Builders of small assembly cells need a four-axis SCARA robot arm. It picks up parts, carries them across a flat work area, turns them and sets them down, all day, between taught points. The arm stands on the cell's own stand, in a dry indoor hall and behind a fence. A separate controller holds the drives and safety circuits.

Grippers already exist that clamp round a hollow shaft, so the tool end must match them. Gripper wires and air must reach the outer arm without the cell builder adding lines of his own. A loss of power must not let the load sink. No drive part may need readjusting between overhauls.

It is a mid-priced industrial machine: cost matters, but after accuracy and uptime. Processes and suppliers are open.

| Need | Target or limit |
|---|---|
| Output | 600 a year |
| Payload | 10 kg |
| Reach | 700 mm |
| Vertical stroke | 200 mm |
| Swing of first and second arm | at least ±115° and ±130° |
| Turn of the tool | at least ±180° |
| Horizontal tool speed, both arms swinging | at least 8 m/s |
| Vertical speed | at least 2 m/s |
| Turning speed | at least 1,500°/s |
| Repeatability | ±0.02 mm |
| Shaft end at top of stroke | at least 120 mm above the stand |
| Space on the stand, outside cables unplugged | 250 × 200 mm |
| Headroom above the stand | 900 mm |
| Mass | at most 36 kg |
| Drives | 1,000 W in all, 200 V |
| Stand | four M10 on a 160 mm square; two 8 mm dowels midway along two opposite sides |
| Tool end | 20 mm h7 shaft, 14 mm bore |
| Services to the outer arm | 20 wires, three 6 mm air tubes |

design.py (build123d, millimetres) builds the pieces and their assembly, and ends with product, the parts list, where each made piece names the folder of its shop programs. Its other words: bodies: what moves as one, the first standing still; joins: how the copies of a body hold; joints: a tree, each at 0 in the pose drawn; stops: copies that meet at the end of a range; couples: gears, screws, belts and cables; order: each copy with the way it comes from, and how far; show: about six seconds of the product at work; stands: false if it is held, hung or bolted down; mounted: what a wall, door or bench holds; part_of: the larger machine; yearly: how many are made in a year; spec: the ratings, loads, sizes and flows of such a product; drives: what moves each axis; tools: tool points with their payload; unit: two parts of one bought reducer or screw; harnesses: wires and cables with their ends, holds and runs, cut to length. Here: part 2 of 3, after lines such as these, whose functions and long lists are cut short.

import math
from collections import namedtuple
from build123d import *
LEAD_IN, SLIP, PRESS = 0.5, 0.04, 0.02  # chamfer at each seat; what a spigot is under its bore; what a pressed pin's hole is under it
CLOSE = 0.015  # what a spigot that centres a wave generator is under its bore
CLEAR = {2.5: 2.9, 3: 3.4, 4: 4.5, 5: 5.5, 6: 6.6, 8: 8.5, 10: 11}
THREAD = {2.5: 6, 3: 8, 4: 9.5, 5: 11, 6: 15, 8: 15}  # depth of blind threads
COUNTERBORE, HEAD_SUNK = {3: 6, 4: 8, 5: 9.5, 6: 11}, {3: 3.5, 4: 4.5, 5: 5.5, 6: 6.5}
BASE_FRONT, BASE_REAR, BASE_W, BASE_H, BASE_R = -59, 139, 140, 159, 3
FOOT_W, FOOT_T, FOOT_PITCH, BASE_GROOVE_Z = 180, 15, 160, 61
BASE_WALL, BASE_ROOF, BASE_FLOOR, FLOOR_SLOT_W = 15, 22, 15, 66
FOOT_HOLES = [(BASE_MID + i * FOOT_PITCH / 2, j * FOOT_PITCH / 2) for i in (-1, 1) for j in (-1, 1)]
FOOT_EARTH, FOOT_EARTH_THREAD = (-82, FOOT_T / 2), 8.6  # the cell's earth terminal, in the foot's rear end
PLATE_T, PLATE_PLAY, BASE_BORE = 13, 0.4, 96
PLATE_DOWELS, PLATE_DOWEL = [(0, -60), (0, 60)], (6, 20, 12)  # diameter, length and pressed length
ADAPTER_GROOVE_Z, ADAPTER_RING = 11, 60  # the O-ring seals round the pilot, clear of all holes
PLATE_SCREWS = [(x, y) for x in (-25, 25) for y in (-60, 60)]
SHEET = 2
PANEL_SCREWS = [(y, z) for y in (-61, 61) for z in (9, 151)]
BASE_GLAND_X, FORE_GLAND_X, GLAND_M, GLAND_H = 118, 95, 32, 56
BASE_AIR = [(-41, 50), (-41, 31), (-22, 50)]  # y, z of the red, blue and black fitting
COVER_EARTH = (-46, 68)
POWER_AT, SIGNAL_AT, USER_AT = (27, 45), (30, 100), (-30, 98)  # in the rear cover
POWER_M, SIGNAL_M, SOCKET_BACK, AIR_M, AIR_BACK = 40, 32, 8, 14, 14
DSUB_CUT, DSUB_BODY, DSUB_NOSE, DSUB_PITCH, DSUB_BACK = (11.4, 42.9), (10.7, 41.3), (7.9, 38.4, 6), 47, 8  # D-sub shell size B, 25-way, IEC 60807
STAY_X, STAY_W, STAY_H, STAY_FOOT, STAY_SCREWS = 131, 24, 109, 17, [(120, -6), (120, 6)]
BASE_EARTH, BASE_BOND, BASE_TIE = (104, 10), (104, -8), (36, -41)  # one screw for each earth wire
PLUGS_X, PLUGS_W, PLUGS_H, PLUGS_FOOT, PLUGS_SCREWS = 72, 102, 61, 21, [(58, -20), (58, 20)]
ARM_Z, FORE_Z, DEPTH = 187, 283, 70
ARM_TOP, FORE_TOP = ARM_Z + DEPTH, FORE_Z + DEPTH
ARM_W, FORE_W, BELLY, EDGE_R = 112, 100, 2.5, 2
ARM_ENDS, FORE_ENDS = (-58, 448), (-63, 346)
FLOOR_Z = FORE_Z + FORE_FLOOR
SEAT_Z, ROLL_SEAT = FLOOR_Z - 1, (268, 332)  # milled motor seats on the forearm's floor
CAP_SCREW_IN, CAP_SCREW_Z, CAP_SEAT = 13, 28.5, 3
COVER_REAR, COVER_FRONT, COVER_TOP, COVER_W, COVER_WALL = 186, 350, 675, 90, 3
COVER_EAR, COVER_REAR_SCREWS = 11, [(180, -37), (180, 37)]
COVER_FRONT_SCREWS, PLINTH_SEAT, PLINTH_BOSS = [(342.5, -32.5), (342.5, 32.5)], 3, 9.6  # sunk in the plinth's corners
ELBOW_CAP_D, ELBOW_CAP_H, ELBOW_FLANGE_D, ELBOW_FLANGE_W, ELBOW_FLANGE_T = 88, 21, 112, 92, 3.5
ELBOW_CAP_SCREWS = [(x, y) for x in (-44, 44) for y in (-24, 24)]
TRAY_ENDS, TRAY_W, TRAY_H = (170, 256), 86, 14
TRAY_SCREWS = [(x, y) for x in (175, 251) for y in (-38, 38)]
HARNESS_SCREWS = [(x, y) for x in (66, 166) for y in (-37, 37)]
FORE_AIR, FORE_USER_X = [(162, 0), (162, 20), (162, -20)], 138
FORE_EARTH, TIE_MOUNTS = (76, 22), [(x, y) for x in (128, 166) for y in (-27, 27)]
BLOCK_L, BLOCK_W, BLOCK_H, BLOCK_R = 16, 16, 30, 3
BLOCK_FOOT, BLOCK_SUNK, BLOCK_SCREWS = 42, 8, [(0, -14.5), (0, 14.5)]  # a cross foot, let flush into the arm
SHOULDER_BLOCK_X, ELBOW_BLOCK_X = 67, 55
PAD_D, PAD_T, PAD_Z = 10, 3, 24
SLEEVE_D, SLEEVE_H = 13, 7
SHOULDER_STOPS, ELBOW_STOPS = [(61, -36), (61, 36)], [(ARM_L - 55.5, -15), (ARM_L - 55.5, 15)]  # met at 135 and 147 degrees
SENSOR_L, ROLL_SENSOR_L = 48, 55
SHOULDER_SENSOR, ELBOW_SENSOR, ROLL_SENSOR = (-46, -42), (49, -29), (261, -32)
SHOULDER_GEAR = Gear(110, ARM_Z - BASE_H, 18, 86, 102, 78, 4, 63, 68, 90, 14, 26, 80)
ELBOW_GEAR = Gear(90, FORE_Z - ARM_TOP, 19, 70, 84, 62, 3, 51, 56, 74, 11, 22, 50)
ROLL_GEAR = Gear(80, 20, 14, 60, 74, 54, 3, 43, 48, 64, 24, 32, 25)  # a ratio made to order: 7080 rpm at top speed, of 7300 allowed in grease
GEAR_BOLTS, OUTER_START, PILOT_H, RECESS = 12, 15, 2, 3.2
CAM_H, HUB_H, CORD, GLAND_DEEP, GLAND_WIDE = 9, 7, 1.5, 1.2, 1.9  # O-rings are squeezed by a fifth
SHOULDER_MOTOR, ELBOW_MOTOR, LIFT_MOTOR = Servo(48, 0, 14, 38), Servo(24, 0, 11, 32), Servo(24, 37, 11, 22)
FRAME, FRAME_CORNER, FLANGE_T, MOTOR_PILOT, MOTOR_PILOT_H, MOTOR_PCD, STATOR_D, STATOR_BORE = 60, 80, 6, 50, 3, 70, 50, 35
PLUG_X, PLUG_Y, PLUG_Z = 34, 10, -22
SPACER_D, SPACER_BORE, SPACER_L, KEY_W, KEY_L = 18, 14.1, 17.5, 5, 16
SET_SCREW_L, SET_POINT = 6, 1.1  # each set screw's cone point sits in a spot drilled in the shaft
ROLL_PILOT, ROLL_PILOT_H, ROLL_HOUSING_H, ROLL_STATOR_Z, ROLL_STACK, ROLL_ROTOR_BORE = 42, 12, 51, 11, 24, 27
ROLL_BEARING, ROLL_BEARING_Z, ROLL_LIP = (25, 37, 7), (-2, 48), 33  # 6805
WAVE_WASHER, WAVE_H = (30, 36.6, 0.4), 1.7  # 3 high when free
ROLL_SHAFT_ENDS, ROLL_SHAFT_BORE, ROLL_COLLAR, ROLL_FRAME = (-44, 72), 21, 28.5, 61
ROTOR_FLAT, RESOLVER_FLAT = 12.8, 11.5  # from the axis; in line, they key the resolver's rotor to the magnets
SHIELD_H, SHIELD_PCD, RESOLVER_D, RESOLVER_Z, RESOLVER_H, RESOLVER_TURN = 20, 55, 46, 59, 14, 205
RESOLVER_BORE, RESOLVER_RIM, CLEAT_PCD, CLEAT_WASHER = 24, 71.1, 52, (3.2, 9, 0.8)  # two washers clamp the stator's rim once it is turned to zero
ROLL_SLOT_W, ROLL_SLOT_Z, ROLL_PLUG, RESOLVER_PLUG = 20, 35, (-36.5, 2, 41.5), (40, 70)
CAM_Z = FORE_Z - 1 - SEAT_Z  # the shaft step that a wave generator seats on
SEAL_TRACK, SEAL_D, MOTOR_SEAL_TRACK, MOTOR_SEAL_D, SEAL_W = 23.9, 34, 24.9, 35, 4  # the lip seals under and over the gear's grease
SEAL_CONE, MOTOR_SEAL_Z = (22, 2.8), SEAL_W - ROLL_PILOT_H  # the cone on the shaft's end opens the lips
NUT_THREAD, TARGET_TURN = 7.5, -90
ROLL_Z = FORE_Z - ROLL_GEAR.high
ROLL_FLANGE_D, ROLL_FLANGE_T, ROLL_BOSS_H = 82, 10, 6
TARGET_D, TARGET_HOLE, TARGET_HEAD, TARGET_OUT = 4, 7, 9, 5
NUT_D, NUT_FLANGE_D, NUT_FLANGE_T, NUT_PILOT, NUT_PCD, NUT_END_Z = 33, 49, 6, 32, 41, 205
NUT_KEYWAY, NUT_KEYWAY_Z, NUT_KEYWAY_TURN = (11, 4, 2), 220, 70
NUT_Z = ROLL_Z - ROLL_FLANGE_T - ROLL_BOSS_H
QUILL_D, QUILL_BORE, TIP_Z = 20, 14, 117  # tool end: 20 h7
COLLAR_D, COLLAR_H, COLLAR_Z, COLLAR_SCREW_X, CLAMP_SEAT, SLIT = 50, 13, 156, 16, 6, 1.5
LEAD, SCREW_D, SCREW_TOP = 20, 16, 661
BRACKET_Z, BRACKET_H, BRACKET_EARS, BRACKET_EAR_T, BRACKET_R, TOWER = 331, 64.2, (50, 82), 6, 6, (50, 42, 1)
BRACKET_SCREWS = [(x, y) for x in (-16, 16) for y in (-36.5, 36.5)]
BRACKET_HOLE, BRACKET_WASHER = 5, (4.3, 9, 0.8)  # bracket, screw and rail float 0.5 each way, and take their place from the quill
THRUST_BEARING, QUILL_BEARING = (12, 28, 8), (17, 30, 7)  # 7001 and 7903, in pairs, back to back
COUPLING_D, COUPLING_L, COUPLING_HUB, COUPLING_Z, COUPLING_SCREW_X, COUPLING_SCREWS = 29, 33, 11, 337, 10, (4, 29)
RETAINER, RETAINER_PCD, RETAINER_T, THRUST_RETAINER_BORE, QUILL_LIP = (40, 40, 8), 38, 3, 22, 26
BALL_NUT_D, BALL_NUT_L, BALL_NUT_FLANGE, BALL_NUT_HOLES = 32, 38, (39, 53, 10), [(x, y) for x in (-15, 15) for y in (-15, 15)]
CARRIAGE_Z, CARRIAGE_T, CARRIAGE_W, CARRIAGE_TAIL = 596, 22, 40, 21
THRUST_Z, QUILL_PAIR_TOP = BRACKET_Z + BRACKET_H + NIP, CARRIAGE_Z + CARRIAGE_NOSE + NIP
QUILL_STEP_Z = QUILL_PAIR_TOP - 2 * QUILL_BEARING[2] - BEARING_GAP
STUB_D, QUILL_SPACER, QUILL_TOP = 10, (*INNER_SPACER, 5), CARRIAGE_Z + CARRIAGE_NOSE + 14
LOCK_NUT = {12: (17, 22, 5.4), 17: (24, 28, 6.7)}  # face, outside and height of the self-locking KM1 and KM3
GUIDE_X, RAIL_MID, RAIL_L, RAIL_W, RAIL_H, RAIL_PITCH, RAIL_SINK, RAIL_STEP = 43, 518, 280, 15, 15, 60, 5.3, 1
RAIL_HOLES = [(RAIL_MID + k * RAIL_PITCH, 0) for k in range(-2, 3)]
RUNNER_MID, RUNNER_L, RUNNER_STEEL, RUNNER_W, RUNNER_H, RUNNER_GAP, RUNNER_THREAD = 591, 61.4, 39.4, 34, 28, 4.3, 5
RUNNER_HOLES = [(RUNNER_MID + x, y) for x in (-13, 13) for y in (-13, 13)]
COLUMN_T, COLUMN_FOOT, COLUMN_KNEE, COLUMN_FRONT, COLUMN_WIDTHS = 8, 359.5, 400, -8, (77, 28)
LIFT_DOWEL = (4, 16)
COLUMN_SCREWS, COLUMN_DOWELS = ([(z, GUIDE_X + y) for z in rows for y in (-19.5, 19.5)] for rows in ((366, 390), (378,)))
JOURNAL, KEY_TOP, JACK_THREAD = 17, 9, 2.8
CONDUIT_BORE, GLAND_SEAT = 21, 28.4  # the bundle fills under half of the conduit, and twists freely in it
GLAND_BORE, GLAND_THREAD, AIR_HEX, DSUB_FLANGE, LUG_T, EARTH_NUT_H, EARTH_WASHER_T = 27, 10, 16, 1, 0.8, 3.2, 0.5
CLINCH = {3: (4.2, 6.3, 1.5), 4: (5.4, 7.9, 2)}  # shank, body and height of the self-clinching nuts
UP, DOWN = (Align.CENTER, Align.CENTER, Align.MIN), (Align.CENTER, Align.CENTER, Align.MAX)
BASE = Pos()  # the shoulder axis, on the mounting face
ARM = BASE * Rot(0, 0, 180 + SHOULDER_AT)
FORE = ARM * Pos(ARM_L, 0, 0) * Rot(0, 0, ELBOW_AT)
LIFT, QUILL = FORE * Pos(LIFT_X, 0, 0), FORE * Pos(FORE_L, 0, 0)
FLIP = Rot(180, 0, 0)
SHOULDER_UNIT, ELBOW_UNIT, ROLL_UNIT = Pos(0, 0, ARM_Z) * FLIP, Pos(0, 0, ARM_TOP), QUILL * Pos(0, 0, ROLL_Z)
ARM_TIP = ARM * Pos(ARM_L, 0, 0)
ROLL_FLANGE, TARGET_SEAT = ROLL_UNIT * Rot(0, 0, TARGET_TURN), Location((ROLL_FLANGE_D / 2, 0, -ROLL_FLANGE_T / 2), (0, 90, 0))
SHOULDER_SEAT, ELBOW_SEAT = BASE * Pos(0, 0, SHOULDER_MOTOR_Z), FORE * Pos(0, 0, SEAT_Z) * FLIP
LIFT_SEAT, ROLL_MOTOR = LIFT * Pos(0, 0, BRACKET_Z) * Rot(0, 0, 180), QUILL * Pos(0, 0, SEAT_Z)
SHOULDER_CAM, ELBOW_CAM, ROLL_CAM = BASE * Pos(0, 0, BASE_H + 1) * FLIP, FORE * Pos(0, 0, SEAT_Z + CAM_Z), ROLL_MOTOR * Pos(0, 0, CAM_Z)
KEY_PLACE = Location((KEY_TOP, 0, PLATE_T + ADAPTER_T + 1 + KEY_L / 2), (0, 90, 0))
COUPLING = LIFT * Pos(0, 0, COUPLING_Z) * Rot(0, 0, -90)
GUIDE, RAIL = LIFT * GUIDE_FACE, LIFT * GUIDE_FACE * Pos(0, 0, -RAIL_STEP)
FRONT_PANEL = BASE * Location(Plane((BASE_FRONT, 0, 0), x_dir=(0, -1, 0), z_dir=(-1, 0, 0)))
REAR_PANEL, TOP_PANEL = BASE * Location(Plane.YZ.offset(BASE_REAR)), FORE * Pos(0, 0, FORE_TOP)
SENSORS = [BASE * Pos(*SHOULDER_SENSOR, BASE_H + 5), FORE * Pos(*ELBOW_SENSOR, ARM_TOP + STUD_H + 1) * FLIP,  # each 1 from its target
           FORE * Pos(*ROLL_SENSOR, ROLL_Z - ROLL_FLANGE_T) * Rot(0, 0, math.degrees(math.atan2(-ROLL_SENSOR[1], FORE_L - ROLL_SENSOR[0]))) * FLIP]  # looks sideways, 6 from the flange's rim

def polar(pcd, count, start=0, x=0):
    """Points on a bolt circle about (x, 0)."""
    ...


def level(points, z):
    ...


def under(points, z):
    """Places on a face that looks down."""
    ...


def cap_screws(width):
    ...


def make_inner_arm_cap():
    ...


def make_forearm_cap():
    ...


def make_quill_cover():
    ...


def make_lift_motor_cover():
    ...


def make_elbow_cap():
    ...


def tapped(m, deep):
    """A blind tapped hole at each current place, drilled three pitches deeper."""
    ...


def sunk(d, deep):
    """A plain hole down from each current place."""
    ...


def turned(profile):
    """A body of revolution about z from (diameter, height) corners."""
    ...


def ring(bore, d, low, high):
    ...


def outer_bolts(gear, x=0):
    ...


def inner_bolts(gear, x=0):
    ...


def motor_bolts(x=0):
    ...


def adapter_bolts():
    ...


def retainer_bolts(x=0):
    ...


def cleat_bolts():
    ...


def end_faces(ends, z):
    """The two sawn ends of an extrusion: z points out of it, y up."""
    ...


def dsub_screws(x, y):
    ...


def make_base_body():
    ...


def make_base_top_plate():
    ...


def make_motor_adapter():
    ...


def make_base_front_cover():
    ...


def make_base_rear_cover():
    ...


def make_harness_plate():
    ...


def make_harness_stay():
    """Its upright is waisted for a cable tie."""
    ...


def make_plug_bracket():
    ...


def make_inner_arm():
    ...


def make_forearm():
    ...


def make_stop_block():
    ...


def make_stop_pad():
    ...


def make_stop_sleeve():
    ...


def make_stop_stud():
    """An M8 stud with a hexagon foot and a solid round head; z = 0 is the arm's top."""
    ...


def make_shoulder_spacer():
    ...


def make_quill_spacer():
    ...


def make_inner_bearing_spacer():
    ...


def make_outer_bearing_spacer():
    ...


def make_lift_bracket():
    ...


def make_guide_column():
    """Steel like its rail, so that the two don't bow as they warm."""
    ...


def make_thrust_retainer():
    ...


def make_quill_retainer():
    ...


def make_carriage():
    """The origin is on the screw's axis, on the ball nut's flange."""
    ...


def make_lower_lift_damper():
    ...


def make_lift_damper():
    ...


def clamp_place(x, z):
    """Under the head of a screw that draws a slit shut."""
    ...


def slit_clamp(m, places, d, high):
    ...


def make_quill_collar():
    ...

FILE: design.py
def roll_flange_profile():
    """Outside and bore, each from the bottom up; z = 0 is the gear's face."""
    low, c, pilot = NUT_Z - ROLL_Z, LEAD_IN, ROLL_GEAR.hat_pilot
    return ([(NUT_FLANGE_D - 2 * c, low), (NUT_FLANGE_D, low + c), (NUT_FLANGE_D, -ROLL_FLANGE_T), (ROLL_FLANGE_D - 2 * c, -ROLL_FLANGE_T),
             (ROLL_FLANGE_D, c - ROLL_FLANGE_T), (ROLL_FLANGE_D, -c), (ROLL_FLANGE_D - 2 * c, 0)],
            [(NUT_PILOT + 2 * c, low), (NUT_PILOT, low + c), (NUT_PILOT, -RECESS - SEAL_W), (SEAL_D, -RECESS - SEAL_W), (SEAL_D, -RECESS - c),
             (SEAL_D + 2 * c, -RECESS), (pilot, -RECESS), (pilot, -c), (pilot + 2 * c, 0)])


def hollow(outside, bore):
    return turned(outside + bore[::-1])


def make_roll_flange():
    with BuildPart() as flange:
        add(hollow(*roll_flange_profile()))
        with Locations(outer_bolts(ROLL_GEAR)):
            Hole(1.5)
        with Locations(under(polar(NUT_PCD, 4, 0), NUT_Z - ROLL_Z)):
            tapped(4, NUT_THREAD)
        with Locations(TARGET_SEAT):
            sunk(TARGET_D - PRESS, TARGET_HOLE)
            with Locations((0, 0, -TARGET_HOLE)):
                Cone(0, (TARGET_D - PRESS) / 2, 0.3 * TARGET_D, align=DOWN, mode=Mode.SUBTRACT)
    return flange.part


def target_profile():
    """From the shank's tip to the head's face; z = 0 is the flange's rim."""
    tip = 1 - TARGET_HOLE
    return [(TARGET_D - 2 * LEAD_IN, tip), (TARGET_D, tip + LEAD_IN), (TARGET_D, 0), (TARGET_HEAD, 0), (TARGET_HEAD, TARGET_OUT)]


def make_home_target():
    profile = target_profile()
    return turned([(0, profile[0][1]), *profile, (0, TARGET_OUT)])


def roll_housing_profile():
    low, c, pilot, bearing = -ROLL_PILOT_H, LEAD_IN, ROLL_PILOT - CLOSE, ROLL_BEARING[1]
    floor, room = ROLL_BEARING_Z[0] + ROLL_BEARING[2], STATOR_D - 2.4
    return ([(pilot - 2 * c, low), (pilot, low + c), (pilot, 0), (FRAME_CORNER, 0), (FRAME_CORNER, FLANGE_T), (FRAME, FLANGE_T), (FRAME, ROLL_HOUSING_H)],
            [(MOTOR_SEAL_D + c, low), (MOTOR_SEAL_D, low + c), (MOTOR_SEAL_D, MOTOR_SEAL_Z), (ROLL_LIP, MOTOR_SEAL_Z),
             (ROLL_LIP, ROLL_BEARING_Z[0]), (bearing, ROLL_BEARING_Z[0]), (bearing, floor - c), (bearing + 2 * c, floor), (room, floor),
             (room, ROLL_STATOR_Z), (STATOR_D, ROLL_STATOR_Z), (STATOR_D, ROLL_HOUSING_H - 0.3), (STATOR_D + 0.6, ROLL_HOUSING_H)])


def make_roll_housing():
    with BuildPart() as housing:
        add(hollow(*roll_housing_profile()))
        Box(ROLL_FRAME, ROLL_FRAME, 4 * ROLL_HOUSING_H, mode=Mode.INTERSECT)
        with Locations(motor_bolts()):
            Hole(CLEAR[5] / 2)
        with Locations(level(polar(SHIELD_PCD, 3), ROLL_HOUSING_H)):
            tapped(2.5, THREAD[2.5])
        with Locations((-FRAME / 2, 0, ROLL_SLOT_Z)):  # the stator's socket passes here
            Box(FRAME / 2, ROLL_SLOT_W, ROLL_HOUSING_H, align=UP, mode=Mode.SUBTRACT)
    return housing.part


def roll_shield_profile():
    low, top, c, spigot, bearing = ROLL_BEARING_Z[1], ROLL_HOUSING_H + SHIELD_H, LEAD_IN, STATOR_D - CLOSE, ROLL_BEARING[1]
    lip = low + ROLL_BEARING[2] + WAVE_H
    return ([(spigot - 2 * c, low), (spigot, low + c), (spigot, ROLL_HOUSING_H), (FRAME, ROLL_HOUSING_H), (FRAME, top)],
            [(bearing + 2 * c, low), (bearing, low + c), (bearing, lip), (ROLL_LIP, lip), (ROLL_LIP, RESOLVER_Z), (RESOLVER_D, RESOLVER_Z), (RESOLVER_D, top - c), (RESOLVER_D + 2 * c, top)])


def make_roll_end_shield():
    with BuildPart() as shield:
        add(hollow(*roll_shield_profile()))
        with Locations(polar(SHIELD_PCD, 3)):
            Hole(CLEAR[2.5] / 2)
        with Locations(level(cleat_bolts(), ROLL_HOUSING_H + SHIELD_H)):
            tapped(3, THREAD[3])
    return shield.part


def roll_shaft_profile():
    """From the bottom up: lower seal track, the generator's press seat, upper seal track, lower journal, collar, rotor seat, upper journal, resolver seat."""
    (low, top), cam, journal, rotor, end = ROLL_SHAFT_ENDS, ROLL_GEAR.bore + 1.5 * PRESS, ROLL_BEARING[0] + PRESS / 2, ROLL_ROTOR_BORE - SLIP, RESOLVER_BORE - SLIP
    hub, lower, collar, upper = CAM_Z - CAM_H - HUB_H, ROLL_BEARING_Z[0] - 1, ROLL_BEARING_Z[0] + ROLL_BEARING[2], ROLL_BEARING_Z[1]
    return ([(SEAL_CONE[0], low), (SEAL_TRACK, low + SEAL_CONE[1]), (SEAL_TRACK, hub), (cam, hub), (cam, CAM_Z), (MOTOR_SEAL_TRACK, CAM_Z),
             (MOTOR_SEAL_TRACK, lower), (journal, lower), (journal, collar), (ROLL_COLLAR, collar),
             (ROLL_COLLAR, ROLL_STATOR_Z), (rotor, ROLL_STATOR_Z), (rotor, upper), (journal, upper), (journal, RESOLVER_Z + 2), (end, RESOLVER_Z + 2), (end, top - 1), (end - 0.8, top)],
            [(ROLL_SHAFT_BORE, low), (ROLL_SHAFT_BORE, top)])


def roll_shaft_flats():
    """Each flat's distance from the axis, and its ends."""
    return [(ROTOR_FLAT, ROLL_STATOR_Z, ROLL_BEARING_Z[1]), (RESOLVER_FLAT, RESOLVER_Z + 2, ROLL_SHAFT_ENDS[1])]


def make_roll_shaft():
    with BuildPart() as shaft:
        add(hollow(*roll_shaft_profile()))
        for flat, low, high in roll_shaft_flats():
            with Locations((flat, 0, low)):
                Box(2, ROLL_COLLAR, high - low, align=(Align.MIN, Align.CENTER, Align.MIN), mode=Mode.SUBTRACT)
    return shaft.part


# Bought: strain wave units. z = 0 is the hat's face, and z runs toward the motor.
def roller_track(gear, play):
    """The crossed rollers' vee, from the bottom up."""
    mid, d = (gear.ring + 3) / 2, gear.spline + play
    return [(d, mid - 3), (d + 6, mid), (d, mid + 3)]


def make_flexspline(gear):
    with BuildPart() as hat:
        rim, pilot, bore = gear.hat_pilot - 6, gear.hat_pilot - SLIP, gear.flex - 1.2
        add(turned([(bore, 0.5), (rim, 0.5), (rim, -PILOT_H), (pilot, -PILOT_H), (pilot, 0), (gear.d, 0), (gear.d, 2.5), (rim, 2.5), (rim, 1.1),
                    (gear.flex, 1.1), (gear.flex, gear.high), (bore, gear.high)]))
        with Locations(outer_bolts(gear)):
            Hole(CLEAR[gear.screw] / 2)
    return hat.part


def make_bearing_ring(gear):
    with BuildPart() as outer:
        add(hollow([(gear.d, 2.5), (gear.d, gear.ring)], [(gear.spline + 0.08, 2.5), *roller_track(gear, 0.08), (gear.spline + 0.08, gear.ring)]))
        with Locations(outer_bolts(gear)):
            Hole(CLEAR[gear.screw] / 2)
    return outer.part


def make_circular_spline(gear):
    top, teeth, pilot = gear.high + PILOT_H, gear.high - CAM_H - 1, gear.spline_pilot - CLOSE
    with BuildPart() as spline:
        add(hollow([(gear.spline, 3.5), *roller_track(gear, 0), (gear.spline, gear.high), (pilot, gear.high), (pilot, top)],
                   [(gear.flex + 3, 3.5), (gear.flex + 3, teeth), (gear.flex + 0.1, teeth), (gear.flex + 0.1, top)]))
        with Locations(level(inner_bolts(gear), gear.high)):
            sunk(gear.screw, 7)
    return spline.part


def make_wave_generator(gear):
    """An elliptical cam in its flexible bearing, on a hub; z = 0 is the cam's seat."""
    with BuildPart() as cam:
        with BuildSketch():
            Ellipse(gear.flex / 2 - 0.7, gear.flex / 2 - 1.2)
        extrude(amount=-CAM_H)
        for z in (-1.5, -CAM_H):
            add(ring(gear.flex - 9, gear.flex - 5, z, z + 1.5), mode=Mode.SUBTRACT)
        Cylinder(gear.hub / 2, CAM_H + HUB_H, align=DOWN)
        if gear is not ROLL_GEAR:  # the Oldham coupling's disc lets the cam centre itself; its slides are not drawn
            Cylinder(gear.hub / 2 + 3, CAM_H + 1.5, align=DOWN)
        Hole(gear.bore / 2)
        if gear is SHOULDER_GEAR:
            Box(KEY_TOP + 0.3, KEY_W, 4 * CAM_H, align=(Align.MIN, Align.CENTER, Align.CENTER), mode=Mode.SUBTRACT)
        for place in set_screws(gear, gear.hub / 2):
            with Locations(place):
                sunk(3, gear.hub / 2)
    return cam.part


def set_screws(gear, radius=None):
    """Their places in a generator's hub, as tightened or at a radius. The roll generator is pressed on and has none."""
    turns = {SHOULDER_GEAR: (90,), ELBOW_GEAR: (0, 90), ROLL_GEAR: ()}[gear]
    return [Rot(0, 0, a) * Location((radius or gear.bore / 2 - SET_POINT + SET_SCREW_L, 0, -CAM_H - HUB_H / 2), (0, 90, 0)) for a in turns]


# Bought: servo motors. z = 0 is the flange's face, and the shaft points to +z.
def servo_rooms(servo):
    """Heights of the rear bearing wall's two faces, and of the tail."""
    wall = -22 - servo.stack
    return wall, wall - 7, wall - 25 - servo.brake


def make_servo_case(servo):
    wall, back, tail = servo_rooms(servo)
    with BuildPart() as case:
        with BuildSketch():
            Rectangle(FRAME, FRAME)
            Circle(FRAME_CORNER / 2, mode=Mode.INTERSECT)
        extrude(amount=back)
        with BuildSketch(Plane.XY.offset(-FLANGE_T)):  # corner flutes, for the bolts
            with Locations(polar(MOTOR_PCD + 14, 4, 45)):
                RectangleRounded(21, 21, 5)
        extrude(amount=back, mode=Mode.SUBTRACT)
        Cylinder(FRAME / 2 - 2, -tail, align=DOWN)
        Cylinder((MOTOR_PILOT - SLIP) / 2, MOTOR_PILOT_H, align=UP)
        chamfer(case.edges().sort_by(Axis.Z)[-1], LEAD_IN)
        with Locations((FRAME / 2, 0, PLUG_Z)):
            Box(2 * PLUG_X - FRAME, 31.4, 23)
        add(turned([(0, MOTOR_PILOT_H), (JOURNAL + 0.08, MOTOR_PILOT_H), (JOURNAL + 0.08, -10), (STATOR_D, -10), (STATOR_D, wall), (JOURNAL + 0.08, wall), (JOURNAL + 0.08, back),
                    (STATOR_D, back), (STATOR_D, tail + 2), (0, tail + 2)]), mode=Mode.SUBTRACT)
        for y, size in [(PLUG_Y, (14, 8.7, 20)), (-PLUG_Y, (10, 6.6, 20))] + [(0, (10, 6.6, 7.5))] * bool(servo.brake):  # JST VH 5, XA 7 and XA 2, all latching
            with Locations((PLUG_X, y, PLUG_Z)):
                Box(*size, mode=Mode.SUBTRACT)
        with Locations(motor_bolts()):
            Hole(CLEAR[5] / 2)
    return case.part


def wound_stator(low, stack):
    """A lamination stack with its two end windings."""
    inner, outer, high = STATOR_BORE + 2.6, STATOR_D - 4.4, low + stack
    return hollow([(outer, low - 4), (outer, low), (STATOR_D - SLIP, low), (STATOR_D - SLIP, high), (outer, high), (outer, high + 4)],
                  [(inner, low - 4), (inner, low), (STATOR_BORE, low), (STATOR_BORE, high), (inner, high), (inner, high + 4)])


def make_servo_stator(servo):
    return wound_stator(-16 - servo.stack, servo.stack)


def make_servo_resolver(servo):
    tail = servo_rooms(servo)[2]
    return ring(27, STATOR_D, tail + 4, tail + 16)


def make_lift_brake():
    back = servo_rooms(LIFT_MOTOR)[1]
    return hollow([(STATOR_D, back - LIFT_MOTOR.brake + 3), (STATOR_D, back)], [(20, back - LIFT_MOTOR.brake + 3), (20, back - 5.2), (42, back - 5.2), (42, back)])


def make_servo_rotor(servo):
    wall, back, tail = servo_rooms(servo)
    step, end, magnets = -CAM_Z if servo is ELBOW_MOTOR else MOTOR_PILOT_H + 0.5, servo.shaft_d - 0.01, STATOR_BORE - 1.2
    with BuildPart() as rotor:
        add(turned([(0, tail + 5), (26, tail + 5), (26, tail + 15), (JOURNAL, tail + 15), (JOURNAL, wall + 0.05), (20, wall + 0.05), (20, wall + 5), (magnets, wall + 5), (magnets, -15),
                    (20, -15), (20, -10.05), (JOURNAL, -10.05), (JOURNAL, step), (end, step), (end, servo.shaft_l - LEAD_IN), (end - 2 * LEAD_IN, servo.shaft_l), (0, servo.shaft_l)]))
        if servo.brake:  # the friction disc
            add(ring(JOURNAL - 1, 40, back - 5.1, back - 0.1))
        if servo is SHOULDER_MOTOR:
            add(KEY_PLACE * make_key(), mode=Mode.SUBTRACT)
        if servo is not LIFT_MOTOR:  # spots for the set screws
            gear, cam = (SHOULDER_GEAR, SHOULDER_SEAT.inverse() * SHOULDER_CAM) if servo is SHOULDER_MOTOR else (ELBOW_GEAR, ELBOW_SEAT.inverse() * ELBOW_CAM)
            for place in set_screws(gear):
                add(cam * place * make_cone_screw(), mode=Mode.SUBTRACT)
    return rotor.part


def make_key():
    with BuildPart() as key:
        with BuildSketch():
            SlotOverall(KEY_L, KEY_W)
        extrude(amount=-KEY_W)
    return key.part


# Bought: the hollow motor's active parts
def make_roll_stator():
    with BuildPart() as stator:
        add(wound_stator(ROLL_STATOR_Z, ROLL_STACK))
        with Locations((-FRAME / 2 - 1, 0, ROLL_PLUG[2])):  # the neck in the housing's slot clocks the stator
            Box(11, ROLL_SLOT_W - 0.4, 11, align=(Align.MIN, Align.CENTER, Align.CENTER))
        with Locations(ROLL_PLUG):  # JST VH 5
            Box(11, 11, 23, align=(Align.CENTER, Align.MAX, Align.CENTER))
            Box(8.7, 14, 20, mode=Mode.SUBTRACT)
    return stator.part


def make_roll_resolver():
    top = RESOLVER_Z + RESOLVER_H
    with BuildPart() as resolver:
        add(ring(33, RESOLVER_D - SLIP, RESOLVER_Z, RESOLVER_RIM))
        add(ring(33, RESOLVER_D - 4, RESOLVER_RIM, top))
        with Locations((18, 0, top - 1)):
            Box(RESOLVER_PLUG[0] - 18, 12, 4, align=(Align.MIN, Align.CENTER, Align.MIN))
        with Locations((RESOLVER_PLUG[0], 0, RESOLVER_PLUG[1])):  # JST PH 7
            Box(7, 17.6, 6, align=UP)
            Box(4.7, 16, 4.5, align=UP, mode=Mode.SUBTRACT)
    return resolver.part


def keyed_ring(bore, d, flat, low, high):
    """A rotor ring with a flat in its bore."""
    with BuildPart() as rotor:
        with BuildSketch(Plane.XY.offset(low)):
            Circle(d / 2)
            Circle(bore / 2, mode=Mode.SUBTRACT)
            with Locations((flat + SLIP / 2, 0)):
                Rectangle(2, bore / 2, align=(Align.MIN, Align.CENTER))
        extrude(amount=high - low)
    return rotor.part


def make_lip_seal(lip, d):
    return turned([(lip + 1, 0), (d + 0.15, 0), (d + 0.15, SEAL_W), (d - 2.4, SEAL_W), (d - 2.4, 1.2), (lip + 3, 1.2), (lip + 3, 3.6), (lip, 3.6), (lip, 2.6)])


# Bought: ball spline, ball screw, profile rail and coupling
def spline_tracks(radius, low, high):
    with BuildPart() as tracks:
        with Locations((0, 0, low)):
            with PolarLocations(QUILL_D / 2 + 0.6, 2, start_angle=45):
                Cylinder(radius, high - low, align=UP)
    return tracks.part


def make_quill():
    with BuildPart() as quill:
        add(hollow([(QUILL_D - 2, TIP_Z), (QUILL_D - 0.01, TIP_Z + 1), (QUILL_D - 0.01, QUILL_STEP_Z), (QUILL_BEARING[0], QUILL_STEP_Z), (QUILL_BEARING[0], QUILL_TOP - LEAD_IN),
                    (QUILL_BEARING[0] - 2 * LEAD_IN, QUILL_TOP)], [(QUILL_BORE, TIP_Z), (QUILL_BORE, QUILL_TOP)]))
        add(spline_tracks(1.8, TIP_Z, QUILL_STEP_Z), mode=Mode.SUBTRACT)
    return quill.part


def make_spline_nut():
    low, top = NUT_Z - NUT_FLANGE_T, NUT_Z + ROLL_BOSS_H
    with BuildPart() as nut:
        add(hollow([(NUT_D - 2, NUT_END_Z), (NUT_D, NUT_END_Z + 1), (NUT_D, low), (NUT_FLANGE_D, low), (NUT_FLANGE_D, NUT_Z), (NUT_PILOT - SLIP, NUT_Z), (NUT_PILOT - SLIP, top)],
                   [(QUILL_D + 0.06, NUT_END_Z), (QUILL_D + 0.06, top)]))
        add(spline_tracks(1.77, NUT_END_Z + 2, top - 2))  # the two rows of balls
        with Locations(level(polar(NUT_PCD, 4), NUT_Z)):
            sunk(CLEAR[4], NUT_FLANGE_T)
        with BuildSketch(Rot(0, 0, NUT_KEYWAY_TURN) * Location((NUT_D / 2, 0, NUT_KEYWAY_Z), (0, 90, 0))):
            SlotOverall(*NUT_KEYWAY[:2])
        extrude(amount=-NUT_KEYWAY[2], mode=Mode.SUBTRACT)
        with Locations(Rot(0, 0, NUT_KEYWAY_TURN + 180) * Location((NUT_D / 2, 0, NUT_KEYWAY_Z), (0, 90, 0))):  # grease hole
            sunk(3, 3)
    return nut.part


def make_ball_screw():
    step, low, journal = COUPLING_Z + COUPLING_L + 1, COUPLING_Z + COUPLING_L / 2 + 1, THRUST_BEARING[0]
    return turned([(0, low), (STUB_D - 1, low), (STUB_D - 0.01, low + LEAD_IN), (STUB_D - 0.01, step), (journal, step), (journal, THRUST_Z), (SCREW_D, THRUST_Z),
                   (SCREW_D, SCREW_TOP - 1), (SCREW_D - 2, SCREW_TOP), (0, SCREW_TOP)])


def make_ball_nut():
    flats, d, thick = BALL_NUT_FLANGE
    with BuildPart() as nut:
        with BuildSketch():
            Circle(d / 2)
            Rectangle(flats, flats, mode=Mode.INTERSECT)
        extrude(amount=-thick)
        Cylinder((BALL_NUT_D - SLIP) / 2, BALL_NUT_L - thick, align=UP)
        chamfer(nut.edges().sort_by(Axis.Z)[-1], 0.8)
        Hole(SCREW_D / 2 + 0.04)
        with Locations(BALL_NUT_HOLES):
            sunk(4, thick)
    return nut.part


def rail_bar(middle, long, play=0):
    """The rail's section with its two ball tracks, grown by the play."""
    w, waist, h = RAIL_W / 2 + play, RAIL_W / 2 - 2 + play, RAIL_H + play
    half = [(w, 0), (w, 6.8), (waist, 8.7), (waist, 10.2), (w, 12), (w, h - 0.8), (w - 0.8, h)]
    with BuildPart() as bar:
        with BuildSketch(Plane.YZ.offset(middle)):
            Polygon(*half, *[(-y, z) for y, z in half[::-1]], align=None)
        extrude(amount=long / 2, both=True)
    return bar.part


def make_guide_rail():
    with BuildPart() as rail:
        add(rail_bar(RAIL_MID, RAIL_L))
        with Locations(level(RAIL_HOLES, RAIL_H)):
            CounterBoreHole(CLEAR[4] / 2, 3.75, RAIL_SINK)
    return rail.part


def make_guide_runner():
    with BuildPart() as runner:
        with Locations((RUNNER_MID, 0, RUNNER_GAP)):
            Box(RUNNER_STEEL, RUNNER_W, RUNNER_H - RUNNER_GAP, align=UP)
            chamfer(runner.edges().group_by(Axis.Z)[-1], LEAD_IN)
            Box(RUNNER_L, RUNNER_W - 1, RUNNER_H - RUNNER_GAP - 1, align=UP)  # end caps and seals
        add(rail_bar(RUNNER_MID, RUNNER_L, SLIP), mode=Mode.SUBTRACT)
        with Locations(level(RUNNER_HOLES, RUNNER_H)):
            sunk(4, RUNNER_THREAD)
    return runner.part


def coupling_places():
    return [clamp_place(COUPLING_SCREW_X, z) for z in COUPLING_SCREWS]


def make_coupling():
    with BuildPart() as coupling:
        add(ring(LIFT_MOTOR.shaft_d, COUPLING_D, 0, COUPLING_HUB))
        add(ring(STUB_D, COUPLING_D, COUPLING_L - COUPLING_HUB, COUPLING_L))
        slit_clamp(3, coupling_places(), COUPLING_D, COUPLING_L)
        for d, gap in ((COUPLING_D - 4, 0), (COUPLING_D, 2)):  # the two disc packs, and the spacer between them
            add(ring(14.5, d, COUPLING_HUB + gap, COUPLING_L - COUPLING_HUB - gap))
    return coupling.part


# Bought: bearings, screws and nuts
def ball_track(bore, d, wide, play=0):
    """Where a bearing's rings part, from the bottom up; the balls count with the outer ring."""
    land = bore + 0.32 * (d - bore) + play
    return [(land, 0), (land, wide / 2 - 1.5), (land - 1.4, wide / 2), (land, wide / 2 + 1.5), (land, wide)]


def make_inner_ring(bore, d, wide):
    return hollow(ball_track(bore, d, wide), [(bore, 0), (bore, wide)])

def make_outer_ring(bore, d, wide):
    with BuildPart() as outer:
        add(hollow([(d, 0), (d, wide)], ball_track(bore, d, wide, 0.1)))
        chamfer(outer.edges().filter_by(GeomType.CIRCLE).group_by(SortBy.RADIUS)[-1], 0.3)
    return outer.part


def make_bearing_nut(m):
    face, d, high = LOCK_NUT[m]
    with BuildPart() as nut:
        add(hollow([(face, 0), (d, 1.3), (d, high)], [(m, 0), (m, high)]))
        with PolarLocations(d / 2, 4):
            Box(4, 3, high, align=UP, mode=Mode.SUBTRACT)
    return nut.part


def make_wave_washer():
    bore, d, thick = WAVE_WASHER
    wave = (WAVE_H - thick) / 2
    rims = [Edge.make_spline([(x, y, wave + wave * math.cos(3 * math.atan2(y, x))) for x, y in polar(across, 36)], periodic=True) for across in (bore, d)]
    with BuildPart() as washer:
        extrude(Face.make_surface_from_curves(*rims), amount=thick, dir=(0, 0, 1))
    return washer.part


def make_o_ring(bore):
    with BuildPart() as seal:
        Torus((bore + CORD) / 2, CORD / 2)
    return seal.part


def headed(m, long, head, key, point=None):
    """A screw from its head's profile, with a hexagon socket."""
    top, point = head[-1][1], point or 0.1 * m
    with BuildPart() as screw:
        add(turned([(0, -long), (m - 2 * point, -long), (m, point - long), *head, (0, top)]))
        with BuildSketch(Plane.XY.offset(top)):
            RegularPolygon(key / 2, 6, major_radius=False)
        extrude(amount=-0.45 * m, mode=Mode.SUBTRACT)
    return screw.part


def cap_screw(m, long):
    d, key = {2.5: (4.5, 2), 3: (5.5, 2.5), 4: (7, 3), 5: (8.5, 4), 6: (10, 5), 8: (13, 6), 10: (16, 8)}[m]
    return headed(m, long, [(m, 0), (d, 0), (d, 0.9 * m), (0.9 * d, m)], key)


def button_screw(m, long):
    return headed(m, long, [(m, 0), (1.9 * m, 0), (1.9 * m, 0.08 * m), (1.72 * m, 0.22 * m), (0.8 * m, 0.55 * m)], (m + 1) / 2)


def sunk_screw(m, long):
    return headed(m, long, [(m, -0.62 * m), (2.24 * m, 0)], (m + 1) / 2)


def make_cone_screw():
    return headed(3, SET_SCREW_L, [(3, 0)], 1.5, SET_POINT)


def dowel(d, long):
    return turned([(0, 0), (0.8 * d, 0), (d, 0.1 * d), (d, long - 0.1 * d), (0.8 * d, long), (0, long)])


def make_earth_washer():
    with BuildPart() as washer:
        add(ring(4.3, 8, 0, EARTH_WASHER_T))
        with PolarLocations(4, 11):
            Box(2, 0.6, 2, mode=Mode.SUBTRACT)
    return washer.part


def make_clinch_nut(m):
    shank, d, high = CLINCH[m]
    return hollow([(shank, -0.9), (shank, 0), (d, 0), (d, high)], [(m, -0.9), (m, high)])


def hexagon(flats, bore, low, high):
    with BuildPart() as nut:
        with BuildSketch(Plane.XY.offset(low)):
            RegularPolygon(flats / 2, 6, major_radius=False, rotation=30)
            Circle(bore / 2, mode=Mode.SUBTRACT)
        extrude(amount=high - low)
    return nut.part


# Bought: glands, sockets, fittings and sensors. z = 0 is the panel's outer face, or the sensor's tip.
def make_gland():
    with BuildPart() as gland:
        add(hexagon(41, GLAND_BORE, 0, 11))
        add(hexagon(41, GLAND_SEAT, 16, 43))
        add(hollow([(46, 0), (46, 34), (41, 39), (32.5, 43)], [(0, 0), (0, 43)]), mode=Mode.INTERSECT)
        add(hollow([(GLAND_M, -GLAND_THREAD), (GLAND_M, 0), (34, 0), (34, 16), (31.5, 16), (31.5, GLAND_H)],
                   [(GLAND_BORE, -GLAND_THREAD), (GLAND_BORE, 16), (GLAND_SEAT, 16), (GLAND_SEAT, GLAND_H)]))
        with Locations((23, 0, 17)):  # latch of the swivel nut
            Box(7, 6, 12, align=UP)
    return gland.part


def make_air_fitting():
    with BuildPart() as fitting:
        add(hollow([(AIR_M, -AIR_BACK), (AIR_M, 0), (13, 0), (13, 11)], [(6, -AIR_BACK), (6, -2), (4, -2), (4, 0), (6, 0), (6, 7), (9, 7), (9, 8), (8, 8), (8, 11)]))
        add(hexagon(AIR_HEX, 8, 0, 4))
    return fitting.part


def make_release_ring():
    return hollow([(9, 7), (9, 8), (8, 8), (8, 13), (14, 13), (14, 16), (12, 17)], [(6.2, 7), (6.2, 17)])


def round_socket(m, flats, pin, circles):
    """A panel plug in a metal shell, with its key and its circles of pins."""
    with BuildPart() as socket:
        add(turned([(0, -SOCKET_BACK), (m, -SOCKET_BACK), (m, 0), (m + 2, 0), (m + 2, 14), (m, 15), (m - 3, 15), (m - 3, 7), (0, 7)]))
        add(hexagon(flats, m - 3, 0, 5))
        with Locations((0, m / 2 - 1.5, 7)):
            Box(2, 2, 7, align=UP)
        with Locations(level([p for circle in circles for p in polar(*circle)], 7)):
            Cylinder(pin / 2, 6, align=UP)
    return socket.part


def make_power_socket():
    return round_socket(POWER_M, 46, 1.6, [(30, 14), (15, 6), (0, 1)])  # 5 between pins


def make_signal_socket():
    return round_socket(SIGNAL_M, 38, 1, [(24, 20), (16.5, 14), (8.5, 6), (0, 1)])


def dsub_nose(grown=0):
    with BuildSketch() as nose:
        Trapezoid(DSUB_NOSE[1] + 2 * grown, DSUB_NOSE[0] + 2 * grown, 80, rotation=90)
        fillet(nose.vertices(), 2 + grown)
    return nose.sketch


def make_user_socket():
    with BuildPart() as socket:
        with BuildSketch():
            RectangleRounded(12.5, 53, 1.5)
            with Locations(dsub_screws(0, 0)):
                Circle(1.6, mode=Mode.SUBTRACT)
        extrude(amount=DSUB_FLANGE)
        with BuildSketch():
            RectangleRounded(*DSUB_BODY, 2)
        extrude(amount=-DSUB_BACK)
        extrude(dsub_nose(), DSUB_FLANGE + DSUB_NOSE[2])
        with Locations([(1.4 * (-1) ** k, 1.385 * (12 - k), 7) for k in range(25)]):
            sunk(1.1, 4)
    return socket.part


def make_jack_post():
    with BuildPart() as post:
        add(hexagon(4.75, JACK_THREAD, 1, DSUB_NOSE[2]))
        add(turned([(0, -7), (2.4, -7), (3, -6.7), (3, 0), (4.7, 0), (4.7, 1), (0, 1)]))
    return post.part


def make_dust_cap():
    with BuildPart() as cap:
        extrude(dsub_nose(0.8), DSUB_NOSE[2] + 0.3)
        chamfer(cap.edges().group_by(Axis.Z)[-1], 0.4)
        extrude(dsub_nose(-PRESS), DSUB_NOSE[2] - LEAD_IN, mode=Mode.SUBTRACT)
    return cap.part


def make_home_sensor(long=SENSOR_L):
    return turned([(0, 0), (7, 0), (8, -0.5), (8, -long), (0, -long)])


def make_roll_home_sensor():
    with BuildPart() as sensor:
        add(make_home_sensor(ROLL_SENSOR_L))
        with Locations((4, 0, 0)):  # its sensing face
            Box(1, 8, ROLL_FLANGE_T, align=DOWN, mode=Mode.SUBTRACT)
    return sensor.part


def make_tie_mount():
    with BuildPart() as mount:
        Box(10, 22, 6, align=UP)
        with Locations((0, 0, 6)):
            CounterBoreHole(CLEAR[4] / 2, COUNTERBORE[4] / 2, 6 - SHEET)
        with Locations((0, 0, 4.6)):
            Box(5.2, 22, 1.4, mode=Mode.SUBTRACT)
    return mount.part


def on(frame, points, z, piece, turn=Rot()):
    """Copies of a piece at points of a frame, all at one height."""
    return [frame * Pos(x, y, z) * turn * piece for x, y in points]


def each(places, piece):
    return [place * piece for place in places]


def stacked(frame, heights, piece):
    return [frame * Pos(0, 0, z) * piece for z in heights]


AIR = [panel * Pos(*point, SHEET) for panel, points in ((REAR_PANEL, BASE_AIR), (TOP_PANEL, FORE_AIR)) for point in points]
USER = [REAR_PANEL * Pos(*USER_AT, SHEET), TOP_PANEL * Pos(FORE_USER_X, 0, SHEET)]
POWER, SIGNAL, TERMINAL = (REAR_PANEL * Pos(*at, SHEET) for at in (POWER_AT, SIGNAL_AT, COVER_EARTH))
EARTHS = [BASE * Pos(*BASE_EARTH, BASE_FLOOR + LUG_T), FORE * Pos(*FORE_EARTH, FLOOR_Z + LUG_T), TERMINAL, BASE * Pos(*BASE_BOND, BASE_FLOOR + LUG_T)]
FOOT_TERMINAL = REAR_PANEL * Pos(*FOOT_EARTH)
GLANDS = [BASE * Pos(BASE_GLAND_X, 0, BASE_H) * Rot(0, 0, 90), TOP_PANEL * Pos(FORE_GLAND_X, 0, SHEET) * Rot(0, 0, -30)]
RESOLVER = ROLL_MOTOR * Rot(0, 0, RESOLVER_TURN)

if __name__ == "__main__":
    arm_ends = [ARM * end for end in end_faces(ARM_ENDS, ARM_Z + DEPTH / 2)]
    fore_ends = [FORE * end for end in end_faces(FORE_ENDS, FORE_Z + DEPTH / 2)]
    ring_z = PILOT_H + GLAND_DEEP / 2
    thrust_pair = [THRUST_Z - k * THRUST_BEARING[2] for k in (2, 1)]
    quill_pair = [QUILL_STEP_Z, QUILL_PAIR_TOP - QUILL_BEARING[2]]
    assembly = Compound(children=[
        BASE * make_base_body(),  # Base body-1
        *on(BASE, FOOT_HOLES, FOOT_T, cap_screw(10, FOOT_T)),  # Mounting bolt
        BASE * Pos(0, 0, BASE_H) * make_base_top_plate(),  # Base top plate-1
        *on(BASE, PLATE_DOWELS, BASE_H - PLATE_T - PLATE_DOWEL[2], dowel(*PLATE_DOWEL[:2])),  # Plate dowel
        *on(BASE, PLATE_SCREWS, BASE_H - HEAD_SUNK[6], cap_screw(6, 20)),  # Plate screw
        FRONT_PANEL * make_base_front_cover(),  # Base front cover-1
        REAR_PANEL * make_base_rear_cover(),  # Base rear cover-1
        *each([panel * Pos(*p, SHEET) for panel in (FRONT_PANEL, REAR_PANEL) for p in PANEL_SCREWS], button_screw(4, 10)),  # Panel screw
        BASE * Pos(STAY_X, 0, BASE_FLOOR) * make_harness_stay(),  # Harness stay-1
        *on(BASE, STAY_SCREWS, BASE_FLOOR + SHEET, cap_screw(4, 12)),  # Stay screw
        BASE * Pos(PLUGS_X, 0, BASE_FLOOR) * make_plug_bracket(),  # Plug bracket-1
        *on(BASE, PLUGS_SCREWS, BASE_FLOOR + SHEET, make_clinch_nut(4)),  # Plug bracket nut
        *on(BASE, PLUGS_SCREWS, HEAD_SUNK[4], cap_screw(4, 16), FLIP),  # Plug bracket screw
        *each([*EARTHS, FOOT_TERMINAL], make_earth_washer()),  # Earth washer
        FOOT_TERMINAL * Pos(0, 0, EARTH_WASHER_T) * button_screw(4, 8),  # Foot terminal screw-1
        *each([place * Pos(0, 0, EARTH_WASHER_T) for place in EARTHS], button_screw(4, 12)),  # Earth screw
        *stacked(TERMINAL * FLIP, (SHEET, SHEET + EARTH_NUT_H + LUG_T), hexagon(7, 4, 0, EARTH_NUT_H)),  # Earth nut

        SHOULDER_SEAT * make_servo_case(SHOULDER_MOTOR),  # Shoulder motor case-1
        SHOULDER_SEAT * make_servo_stator(SHOULDER_MOTOR),  # Shoulder motor stator-1
        SHOULDER_SEAT * make_servo_resolver(SHOULDER_MOTOR),  # Shoulder motor resolver-1
        SHOULDER_SEAT * make_servo_rotor(SHOULDER_MOTOR),  # Shoulder motor rotor-1
        *each([frame * Pos(*p, -FLANGE_T) * FLIP for frame in (ELBOW_SEAT, LIFT_SEAT, ROLL_MOTOR * FLIP) for p in motor_bolts()], cap_screw(5, 14)),  # Motor screw
        *each([frame * Pos(0, 0, GLAND_DEEP / 2) for frame in (SHOULDER_SEAT, ELBOW_SEAT)], make_o_ring(MOTOR_PILOT)),  # Motor O-ring
        SHOULDER_SEAT * make_motor_adapter(),  # Motor adapter-1
        SHOULDER_SEAT * Pos(0, 0, ADAPTER_GROOVE_Z + GLAND_WIDE / 2) * make_o_ring(ADAPTER_RING),  # Adapter O-ring-1
        *on(SHOULDER_SEAT, adapter_bolts(), 0, cap_screw(5, 14), FLIP),  # Adapter screw
        *on(SHOULDER_SEAT, motor_bolts(), -FLANGE_T, cap_screw(5, 12), FLIP),  # Shoulder motor screw
        SHOULDER_SEAT * KEY_PLACE * make_key(),  # Shoulder key-1
        SHOULDER_CAM * make_shoulder_spacer(),  # Shoulder spacer-1
        SHOULDER_CAM * make_wave_generator(SHOULDER_GEAR),  # Shoulder wave generator-1
        *each([SHOULDER_CAM * p for p in set_screws(SHOULDER_GEAR)], make_cone_screw()),  # Set screw
        BASE * SHOULDER_UNIT * make_circular_spline(SHOULDER_GEAR),  # Shoulder circular spline-1
        ARM * SHOULDER_UNIT * make_flexspline(SHOULDER_GEAR),  # Shoulder flexspline-1
        ARM * SHOULDER_UNIT * make_bearing_ring(SHOULDER_GEAR),  # Shoulder bearing ring-1
        BASE * Pos(0, 0, BASE_H - ring_z) * make_o_ring(SHOULDER_GEAR.spline_pilot - 2 * CORD),  # Shoulder spline O-ring-1
        BASE * Pos(0, 0, ARM_Z + ring_z) * make_o_ring(SHOULDER_GEAR.hat_pilot - 2 * CORD),  # Shoulder hat O-ring-1
        *on(BASE, inner_bolts(SHOULDER_GEAR), BASE_H - PLATE_T + HEAD_SUNK[4], cap_screw(4, 14), FLIP),  # Shoulder spline screw
        *on(ARM * SHOULDER_UNIT, outer_bolts(SHOULDER_GEAR), SHOULDER_GEAR.ring, cap_screw(4, 25)),  # Shoulder ring screw

        ARM * make_inner_arm(),  # Inner arm-1
        *each(arm_ends, make_inner_arm_cap()),  # Inner arm cap
        FORE * make_forearm(),  # Forearm-1
        *each(fore_ends, make_forearm_cap()),  # Forearm cap
        *each([end * Pos(*p, CAP_SEAT) for ends, wide in ((arm_ends, ARM_W), (fore_ends, FORE_W)) for end in ends for p in cap_screws(wide)], cap_screw(3, 10)),  # Cap screw
        *each(blocks := [ARM * Pos(SHOULDER_BLOCK_X, 0, ARM_Z + BLOCK_SUNK) * FLIP, FORE * Pos(ELBOW_BLOCK_X, 0, FORE_Z + BLOCK_SUNK) * FLIP], make_stop_block()),  # Stop block
        *each([block * Pos(*p, BLOCK_SUNK - HEAD_SUNK[5]) for block in blocks for p in BLOCK_SCREWS], cap_screw(5, 12)),  # Block screw
        *each([block * Pos(0, s * BLOCK_W / 2, PAD_Z) * Rot(-90 * s, 0, 0) for block in blocks for s in (-1, 1)], make_stop_pad()),  # Stop pad
        *each(stops := [BASE * Pos(*p, BASE_H) for p in SHOULDER_STOPS] + [ARM * Pos(*ELBOW_STOPS[1], ARM_TOP)], make_stop_sleeve()),  # Stop sleeve
        *each([stop * Pos(0, 0, SLEEVE_H) for stop in stops], cap_screw(8, 20)),  # Stop bolt
        ARM * Pos(*ELBOW_STOPS[0], ARM_TOP) * make_stop_stud(),  # Stop stud-1
        *each(SENSORS[:2], make_home_sensor()),  # Home sensor
        SENSORS[2] * make_roll_home_sensor(),  # Roll home sensor-1
        *each([BASE * Pos(*SHOULDER_SENSOR, BASE_H), FORE * Pos(*ELBOW_SENSOR, FORE_Z) * FLIP, FORE * Pos(*ROLL_SENSOR, FLOOR_Z)], hexagon(11, 8, 0, 3)),  # Sensor nut

        ELBOW_SEAT * make_servo_case(ELBOW_MOTOR),  # Elbow motor case-1
        ELBOW_SEAT * make_servo_stator(ELBOW_MOTOR),  # Elbow motor stator-1
        ELBOW_SEAT * make_servo_resolver(ELBOW_MOTOR),  # Elbow motor resolver-1
        ELBOW_SEAT * make_servo_rotor(ELBOW_MOTOR),  # Elbow motor rotor-1
        ELBOW_CAM * make_wave_generator(ELBOW_GEAR),  # Elbow wave generator-1
        *each([ELBOW_CAM * p for p in set_screws(ELBOW_GEAR)], make_cone_screw()),  # Set screw
        FORE * ELBOW_UNIT * make_circular_spline(ELBOW_GEAR),  # Elbow circular spline-1
        ARM_TIP * ELBOW_UNIT * make_flexspline(ELBOW_GEAR),  # Elbow flexspline-1
        ARM_TIP * ELBOW_UNIT * make_bearing_ring(ELBOW_GEAR),  # Elbow bearing ring-1
        FORE * Pos(0, 0, FORE_Z + ring_z) * make_o_ring(ELBOW_GEAR.spline_pilot - 2 * CORD),  # Elbow spline O-ring-1
        ARM_TIP * Pos(0, 0, ARM_TOP - ring_z) * make_o_ring(ELBOW_GEAR.hat_pilot - 2 * CORD),  # Elbow hat O-ring-1
        *on(FORE, inner_bolts(ELBOW_GEAR), SEAT_Z - HEAD_SUNK[3], cap_screw(3, 16)),  # Elbow spline screw
        *on(ARM_TIP * ELBOW_UNIT, outer_bolts(ELBOW_GEAR), ELBOW_GEAR.ring, cap_screw(3, 25)),  # Elbow ring screw
        TOP_PANEL * make_elbow_cap(),  # Elbow cap-1
        *on(TOP_PANEL, ELBOW_CAP_SCREWS, ELBOW_FLANGE_T, sunk_screw(4, 10)),  # Elbow cap screw

        ROLL_UNIT * make_circular_spline(ROLL_GEAR),  # Roll circular spline-1
        ROLL_UNIT * make_flexspline(ROLL_GEAR),  # Roll flexspline-1
        ROLL_UNIT * make_bearing_ring(ROLL_GEAR),  # Roll bearing ring-1
        ROLL_CAM * make_wave_generator(ROLL_GEAR),  # Roll wave generator-1
        QUILL * Pos(0, 0, FORE_Z + ring_z) * make_o_ring(ROLL_GEAR.spline_pilot - 2 * CORD),  # Roll spline O-ring-1
        ROLL_UNIT * Pos(0, 0, -ring_z) * make_o_ring(ROLL_GEAR.hat_pilot - 2 * CORD),  # Roll hat O-ring-1
        *on(QUILL, inner_bolts(ROLL_GEAR), SEAT_Z - HEAD_SUNK[3], cap_screw(3, 16)),  # Roll spline screw
        *on(ROLL_UNIT, outer_bolts(ROLL_GEAR), ROLL_GEAR.ring, cap_screw(3, 20)),  # Roll ring screw
        ROLL_FLANGE * make_roll_flange(),  # Roll flange-1
        ROLL_FLANGE * TARGET_SEAT * make_home_target(),  # Home target-1
        ROLL_UNIT * Pos(0, 0, -RECESS - SEAL_W) * make_lip_seal(SEAL_TRACK, SEAL_D),  # Lip seal-1
        ROLL_MOTOR * Pos(0, 0, MOTOR_SEAL_Z) * FLIP * make_lip_seal(MOTOR_SEAL_TRACK, MOTOR_SEAL_D),  # Motor lip seal-1
        ROLL_MOTOR * make_roll_housing(),  # Roll housing-1
        ROLL_MOTOR * make_roll_end_shield(),  # Roll end shield-1
        *on(ROLL_MOTOR, polar(SHIELD_PCD, 3), ROLL_HOUSING_H + SHIELD_H, cap_screw(2.5, 25)),  # Shield screw
        ROLL_MOTOR * make_roll_shaft(),  # Roll shaft-1
        ROLL_MOTOR * make_roll_stator(),  # Roll stator-1
        ROLL_MOTOR * keyed_ring(ROLL_ROTOR_BORE, STATOR_BORE - 1.2, ROTOR_FLAT, ROLL_STATOR_Z, ROLL_STATOR_Z + ROLL_STACK),  # Roll rotor-1
        RESOLVER * make_roll_resolver(),  # Roll resolver stator-1
        ROLL_MOTOR * keyed_ring(RESOLVER_BORE, 32, RESOLVER_FLAT, RESOLVER_Z + 2, RESOLVER_Z + RESOLVER_H - 2),  # Roll resolver rotor-1
        *on(ROLL_MOTOR, cleat_bolts(), RESOLVER_RIM, ring(*CLEAT_WASHER[:2], 0, CLEAT_WASHER[2])),  # Resolver washer
        *on(ROLL_MOTOR, cleat_bolts(), RESOLVER_RIM + CLEAT_WASHER[2], button_screw(3, 8)),  # Resolver screw
        *stacked(ROLL_MOTOR, ROLL_BEARING_Z, make_inner_ring(*ROLL_BEARING)),  # Rotor bearing inner ring
        *stacked(ROLL_MOTOR, ROLL_BEARING_Z, make_outer_ring(*ROLL_BEARING)),  # Rotor bearing outer ring
        ROLL_MOTOR * Pos(0, 0, ROLL_BEARING_Z[1] + ROLL_BEARING[2]) * make_wave_washer(),  # Wave spring washer-1
        ROLL_MOTOR * Pos(0, 0, -GLAND_DEEP / 2) * make_o_ring(ROLL_PILOT),  # Roll motor O-ring-1

        QUILL * make_spline_nut(),  # Spline nut-1
        *on(QUILL, polar(NUT_PCD, 4), NUT_Z - NUT_FLANGE_T, cap_screw(4, 12), FLIP),  # Spline nut screw
        QUILL * make_quill(),  # Quill-1
        QUILL * Pos(0, 0, COLLAR_Z) * Rot(0, 0, 180) * make_quill_collar(),  # Quill collar-1
        QUILL * Pos(0, 0, COLLAR_Z) * Rot(0, 0, 180) * clamp_place(COLLAR_SCREW_X, COLLAR_H / 2) * cap_screw(5, 16),  # Collar screw-1
        QUILL * Pos(0, 0, COLLAR_Z + COLLAR_H) * make_lift_damper(),  # Lift damper-1
        LIFT * Pos(0, 0, THRUST_Z + RETAINER_T) * make_lower_lift_damper(),  # Lower lift damper-1
        LIFT_SEAT * make_servo_case(LIFT_MOTOR),  # Lift motor case-1
        LIFT_SEAT * make_servo_stator(LIFT_MOTOR),  # Lift motor stator-1
        LIFT_SEAT * make_servo_resolver(LIFT_MOTOR),  # Lift motor resolver-1
        LIFT_SEAT * make_lift_brake(),  # Lift motor brake-1
        LIFT_SEAT * make_servo_rotor(LIFT_MOTOR),  # Lift motor rotor-1
        LIFT * Pos(0, 0, BRACKET_Z) * make_lift_bracket(),  # Lift bracket-1
        *on(LIFT, BRACKET_SCREWS, FORE_TOP + BRACKET_EAR_T, ring(*BRACKET_WASHER[:2], 0, BRACKET_WASHER[2])),  # Bracket washer
        *on(LIFT, BRACKET_SCREWS, FORE_TOP + BRACKET_EAR_T + BRACKET_WASHER[2], cap_screw(4, 16)),  # Bracket screw
        GUIDE * make_guide_column(),  # Guide column-1
        *on(GUIDE, COLUMN_DOWELS, -COLUMN_T, dowel(*LIFT_DOWEL)),  # Lift dowel
        *on(GUIDE, COLUMN_SCREWS, HEAD_SUNK[5] - COLUMN_T, cap_screw(5, 12), FLIP),  # Column screw
        RAIL * make_guide_rail(),  # Guide rail-1
        *on(RAIL, RAIL_HOLES, RAIL_H - RAIL_SINK, cap_screw(4, 16)),  # Rail screw
        RAIL * make_guide_runner(),  # Guide runner-1
        *on(GUIDE, RUNNER_HOLES, (TOWER[1] + CARRIAGE_W) / 2, cap_screw(4, 18)),  # Runner screw
        COUPLING * make_coupling(),  # Coupling-1
        *each([COUPLING * p for p in coupling_places()], cap_screw(3, 12)),  # Coupling screw
        LIFT * make_ball_screw(),  # Ball screw-1
        *stacked(LIFT, thrust_pair, make_inner_ring(*THRUST_BEARING)),  # Thrust bearing inner ring
        *stacked(LIFT, thrust_pair, make_outer_ring(*THRUST_BEARING)),  # Thrust bearing outer ring
        LIFT * Pos(0, 0, thrust_pair[0]) * FLIP * make_bearing_nut(THRUST_BEARING[0]),  # Thrust lock nut-1
        LIFT * Pos(0, 0, THRUST_Z) * make_thrust_retainer(),  # Thrust retainer-1
        *on(LIFT, retainer_bolts(), THRUST_Z + RETAINER_T, button_screw(3, 10)),  # Retainer screw
        LIFT * Pos(0, 0, CARRIAGE_Z) * make_ball_nut(),  # Ball nut-1
        LIFT * Pos(0, 0, CARRIAGE_Z) * make_carriage(),  # Carriage-1
        *on(LIFT, BALL_NUT_HOLES, CARRIAGE_Z + CARRIAGE_T, cap_screw(4, 30)),  # Carriage screw
        *stacked(QUILL, quill_pair, make_inner_ring(*QUILL_BEARING)),  # Quill bearing inner ring
        *stacked(QUILL, quill_pair, make_outer_ring(*QUILL_BEARING)),  # Quill bearing outer ring
        QUILL * Pos(0, 0, QUILL_STEP_Z + QUILL_BEARING[2]) * make_inner_bearing_spacer(),  # Inner bearing spacer-1
        QUILL * Pos(0, 0, QUILL_STEP_Z + QUILL_BEARING[2]) * make_outer_bearing_spacer(),  # Outer bearing spacer-1
        QUILL * Pos(0, 0, QUILL_PAIR_TOP) * make_quill_spacer(),  # Quill spacer-1
        QUILL * Pos(0, 0, QUILL_PAIR_TOP + QUILL_SPACER[2]) * make_bearing_nut(QUILL_BEARING[0]),  # Quill lock nut-1
        QUILL * Pos(0, 0, QUILL_PAIR_TOP) * make_quill_retainer(),  # Quill retainer-1
        *on(QUILL, retainer_bolts(), QUILL_PAIR_TOP + RETAINER_T, button_screw(3, 10)),  # Retainer screw

        FORE * make_quill_cover(),  # Quill cover-1
        *on(TOP_PANEL, COVER_REAR_SCREWS, COVER_WALL, button_screw(4, 10)),  # Panel screw
        *on(TOP_PANEL, COVER_FRONT_SCREWS, PLINTH_SEAT, cap_screw(3, 10)),  # Plinth screw
        LIFT * Pos(0, 0, FORE_Z) * FLIP * make_lift_motor_cover(),  # Lift motor cover-1
        *on(FORE, TRAY_SCREWS, FORE_Z - TRAY_H, button_screw(3, 20), FLIP),  # Tray screw
        TOP_PANEL * make_harness_plate(),  # Harness plate-1
        *on(TOP_PANEL, HARNESS_SCREWS, SHEET, button_screw(4, 10)),  # Panel screw
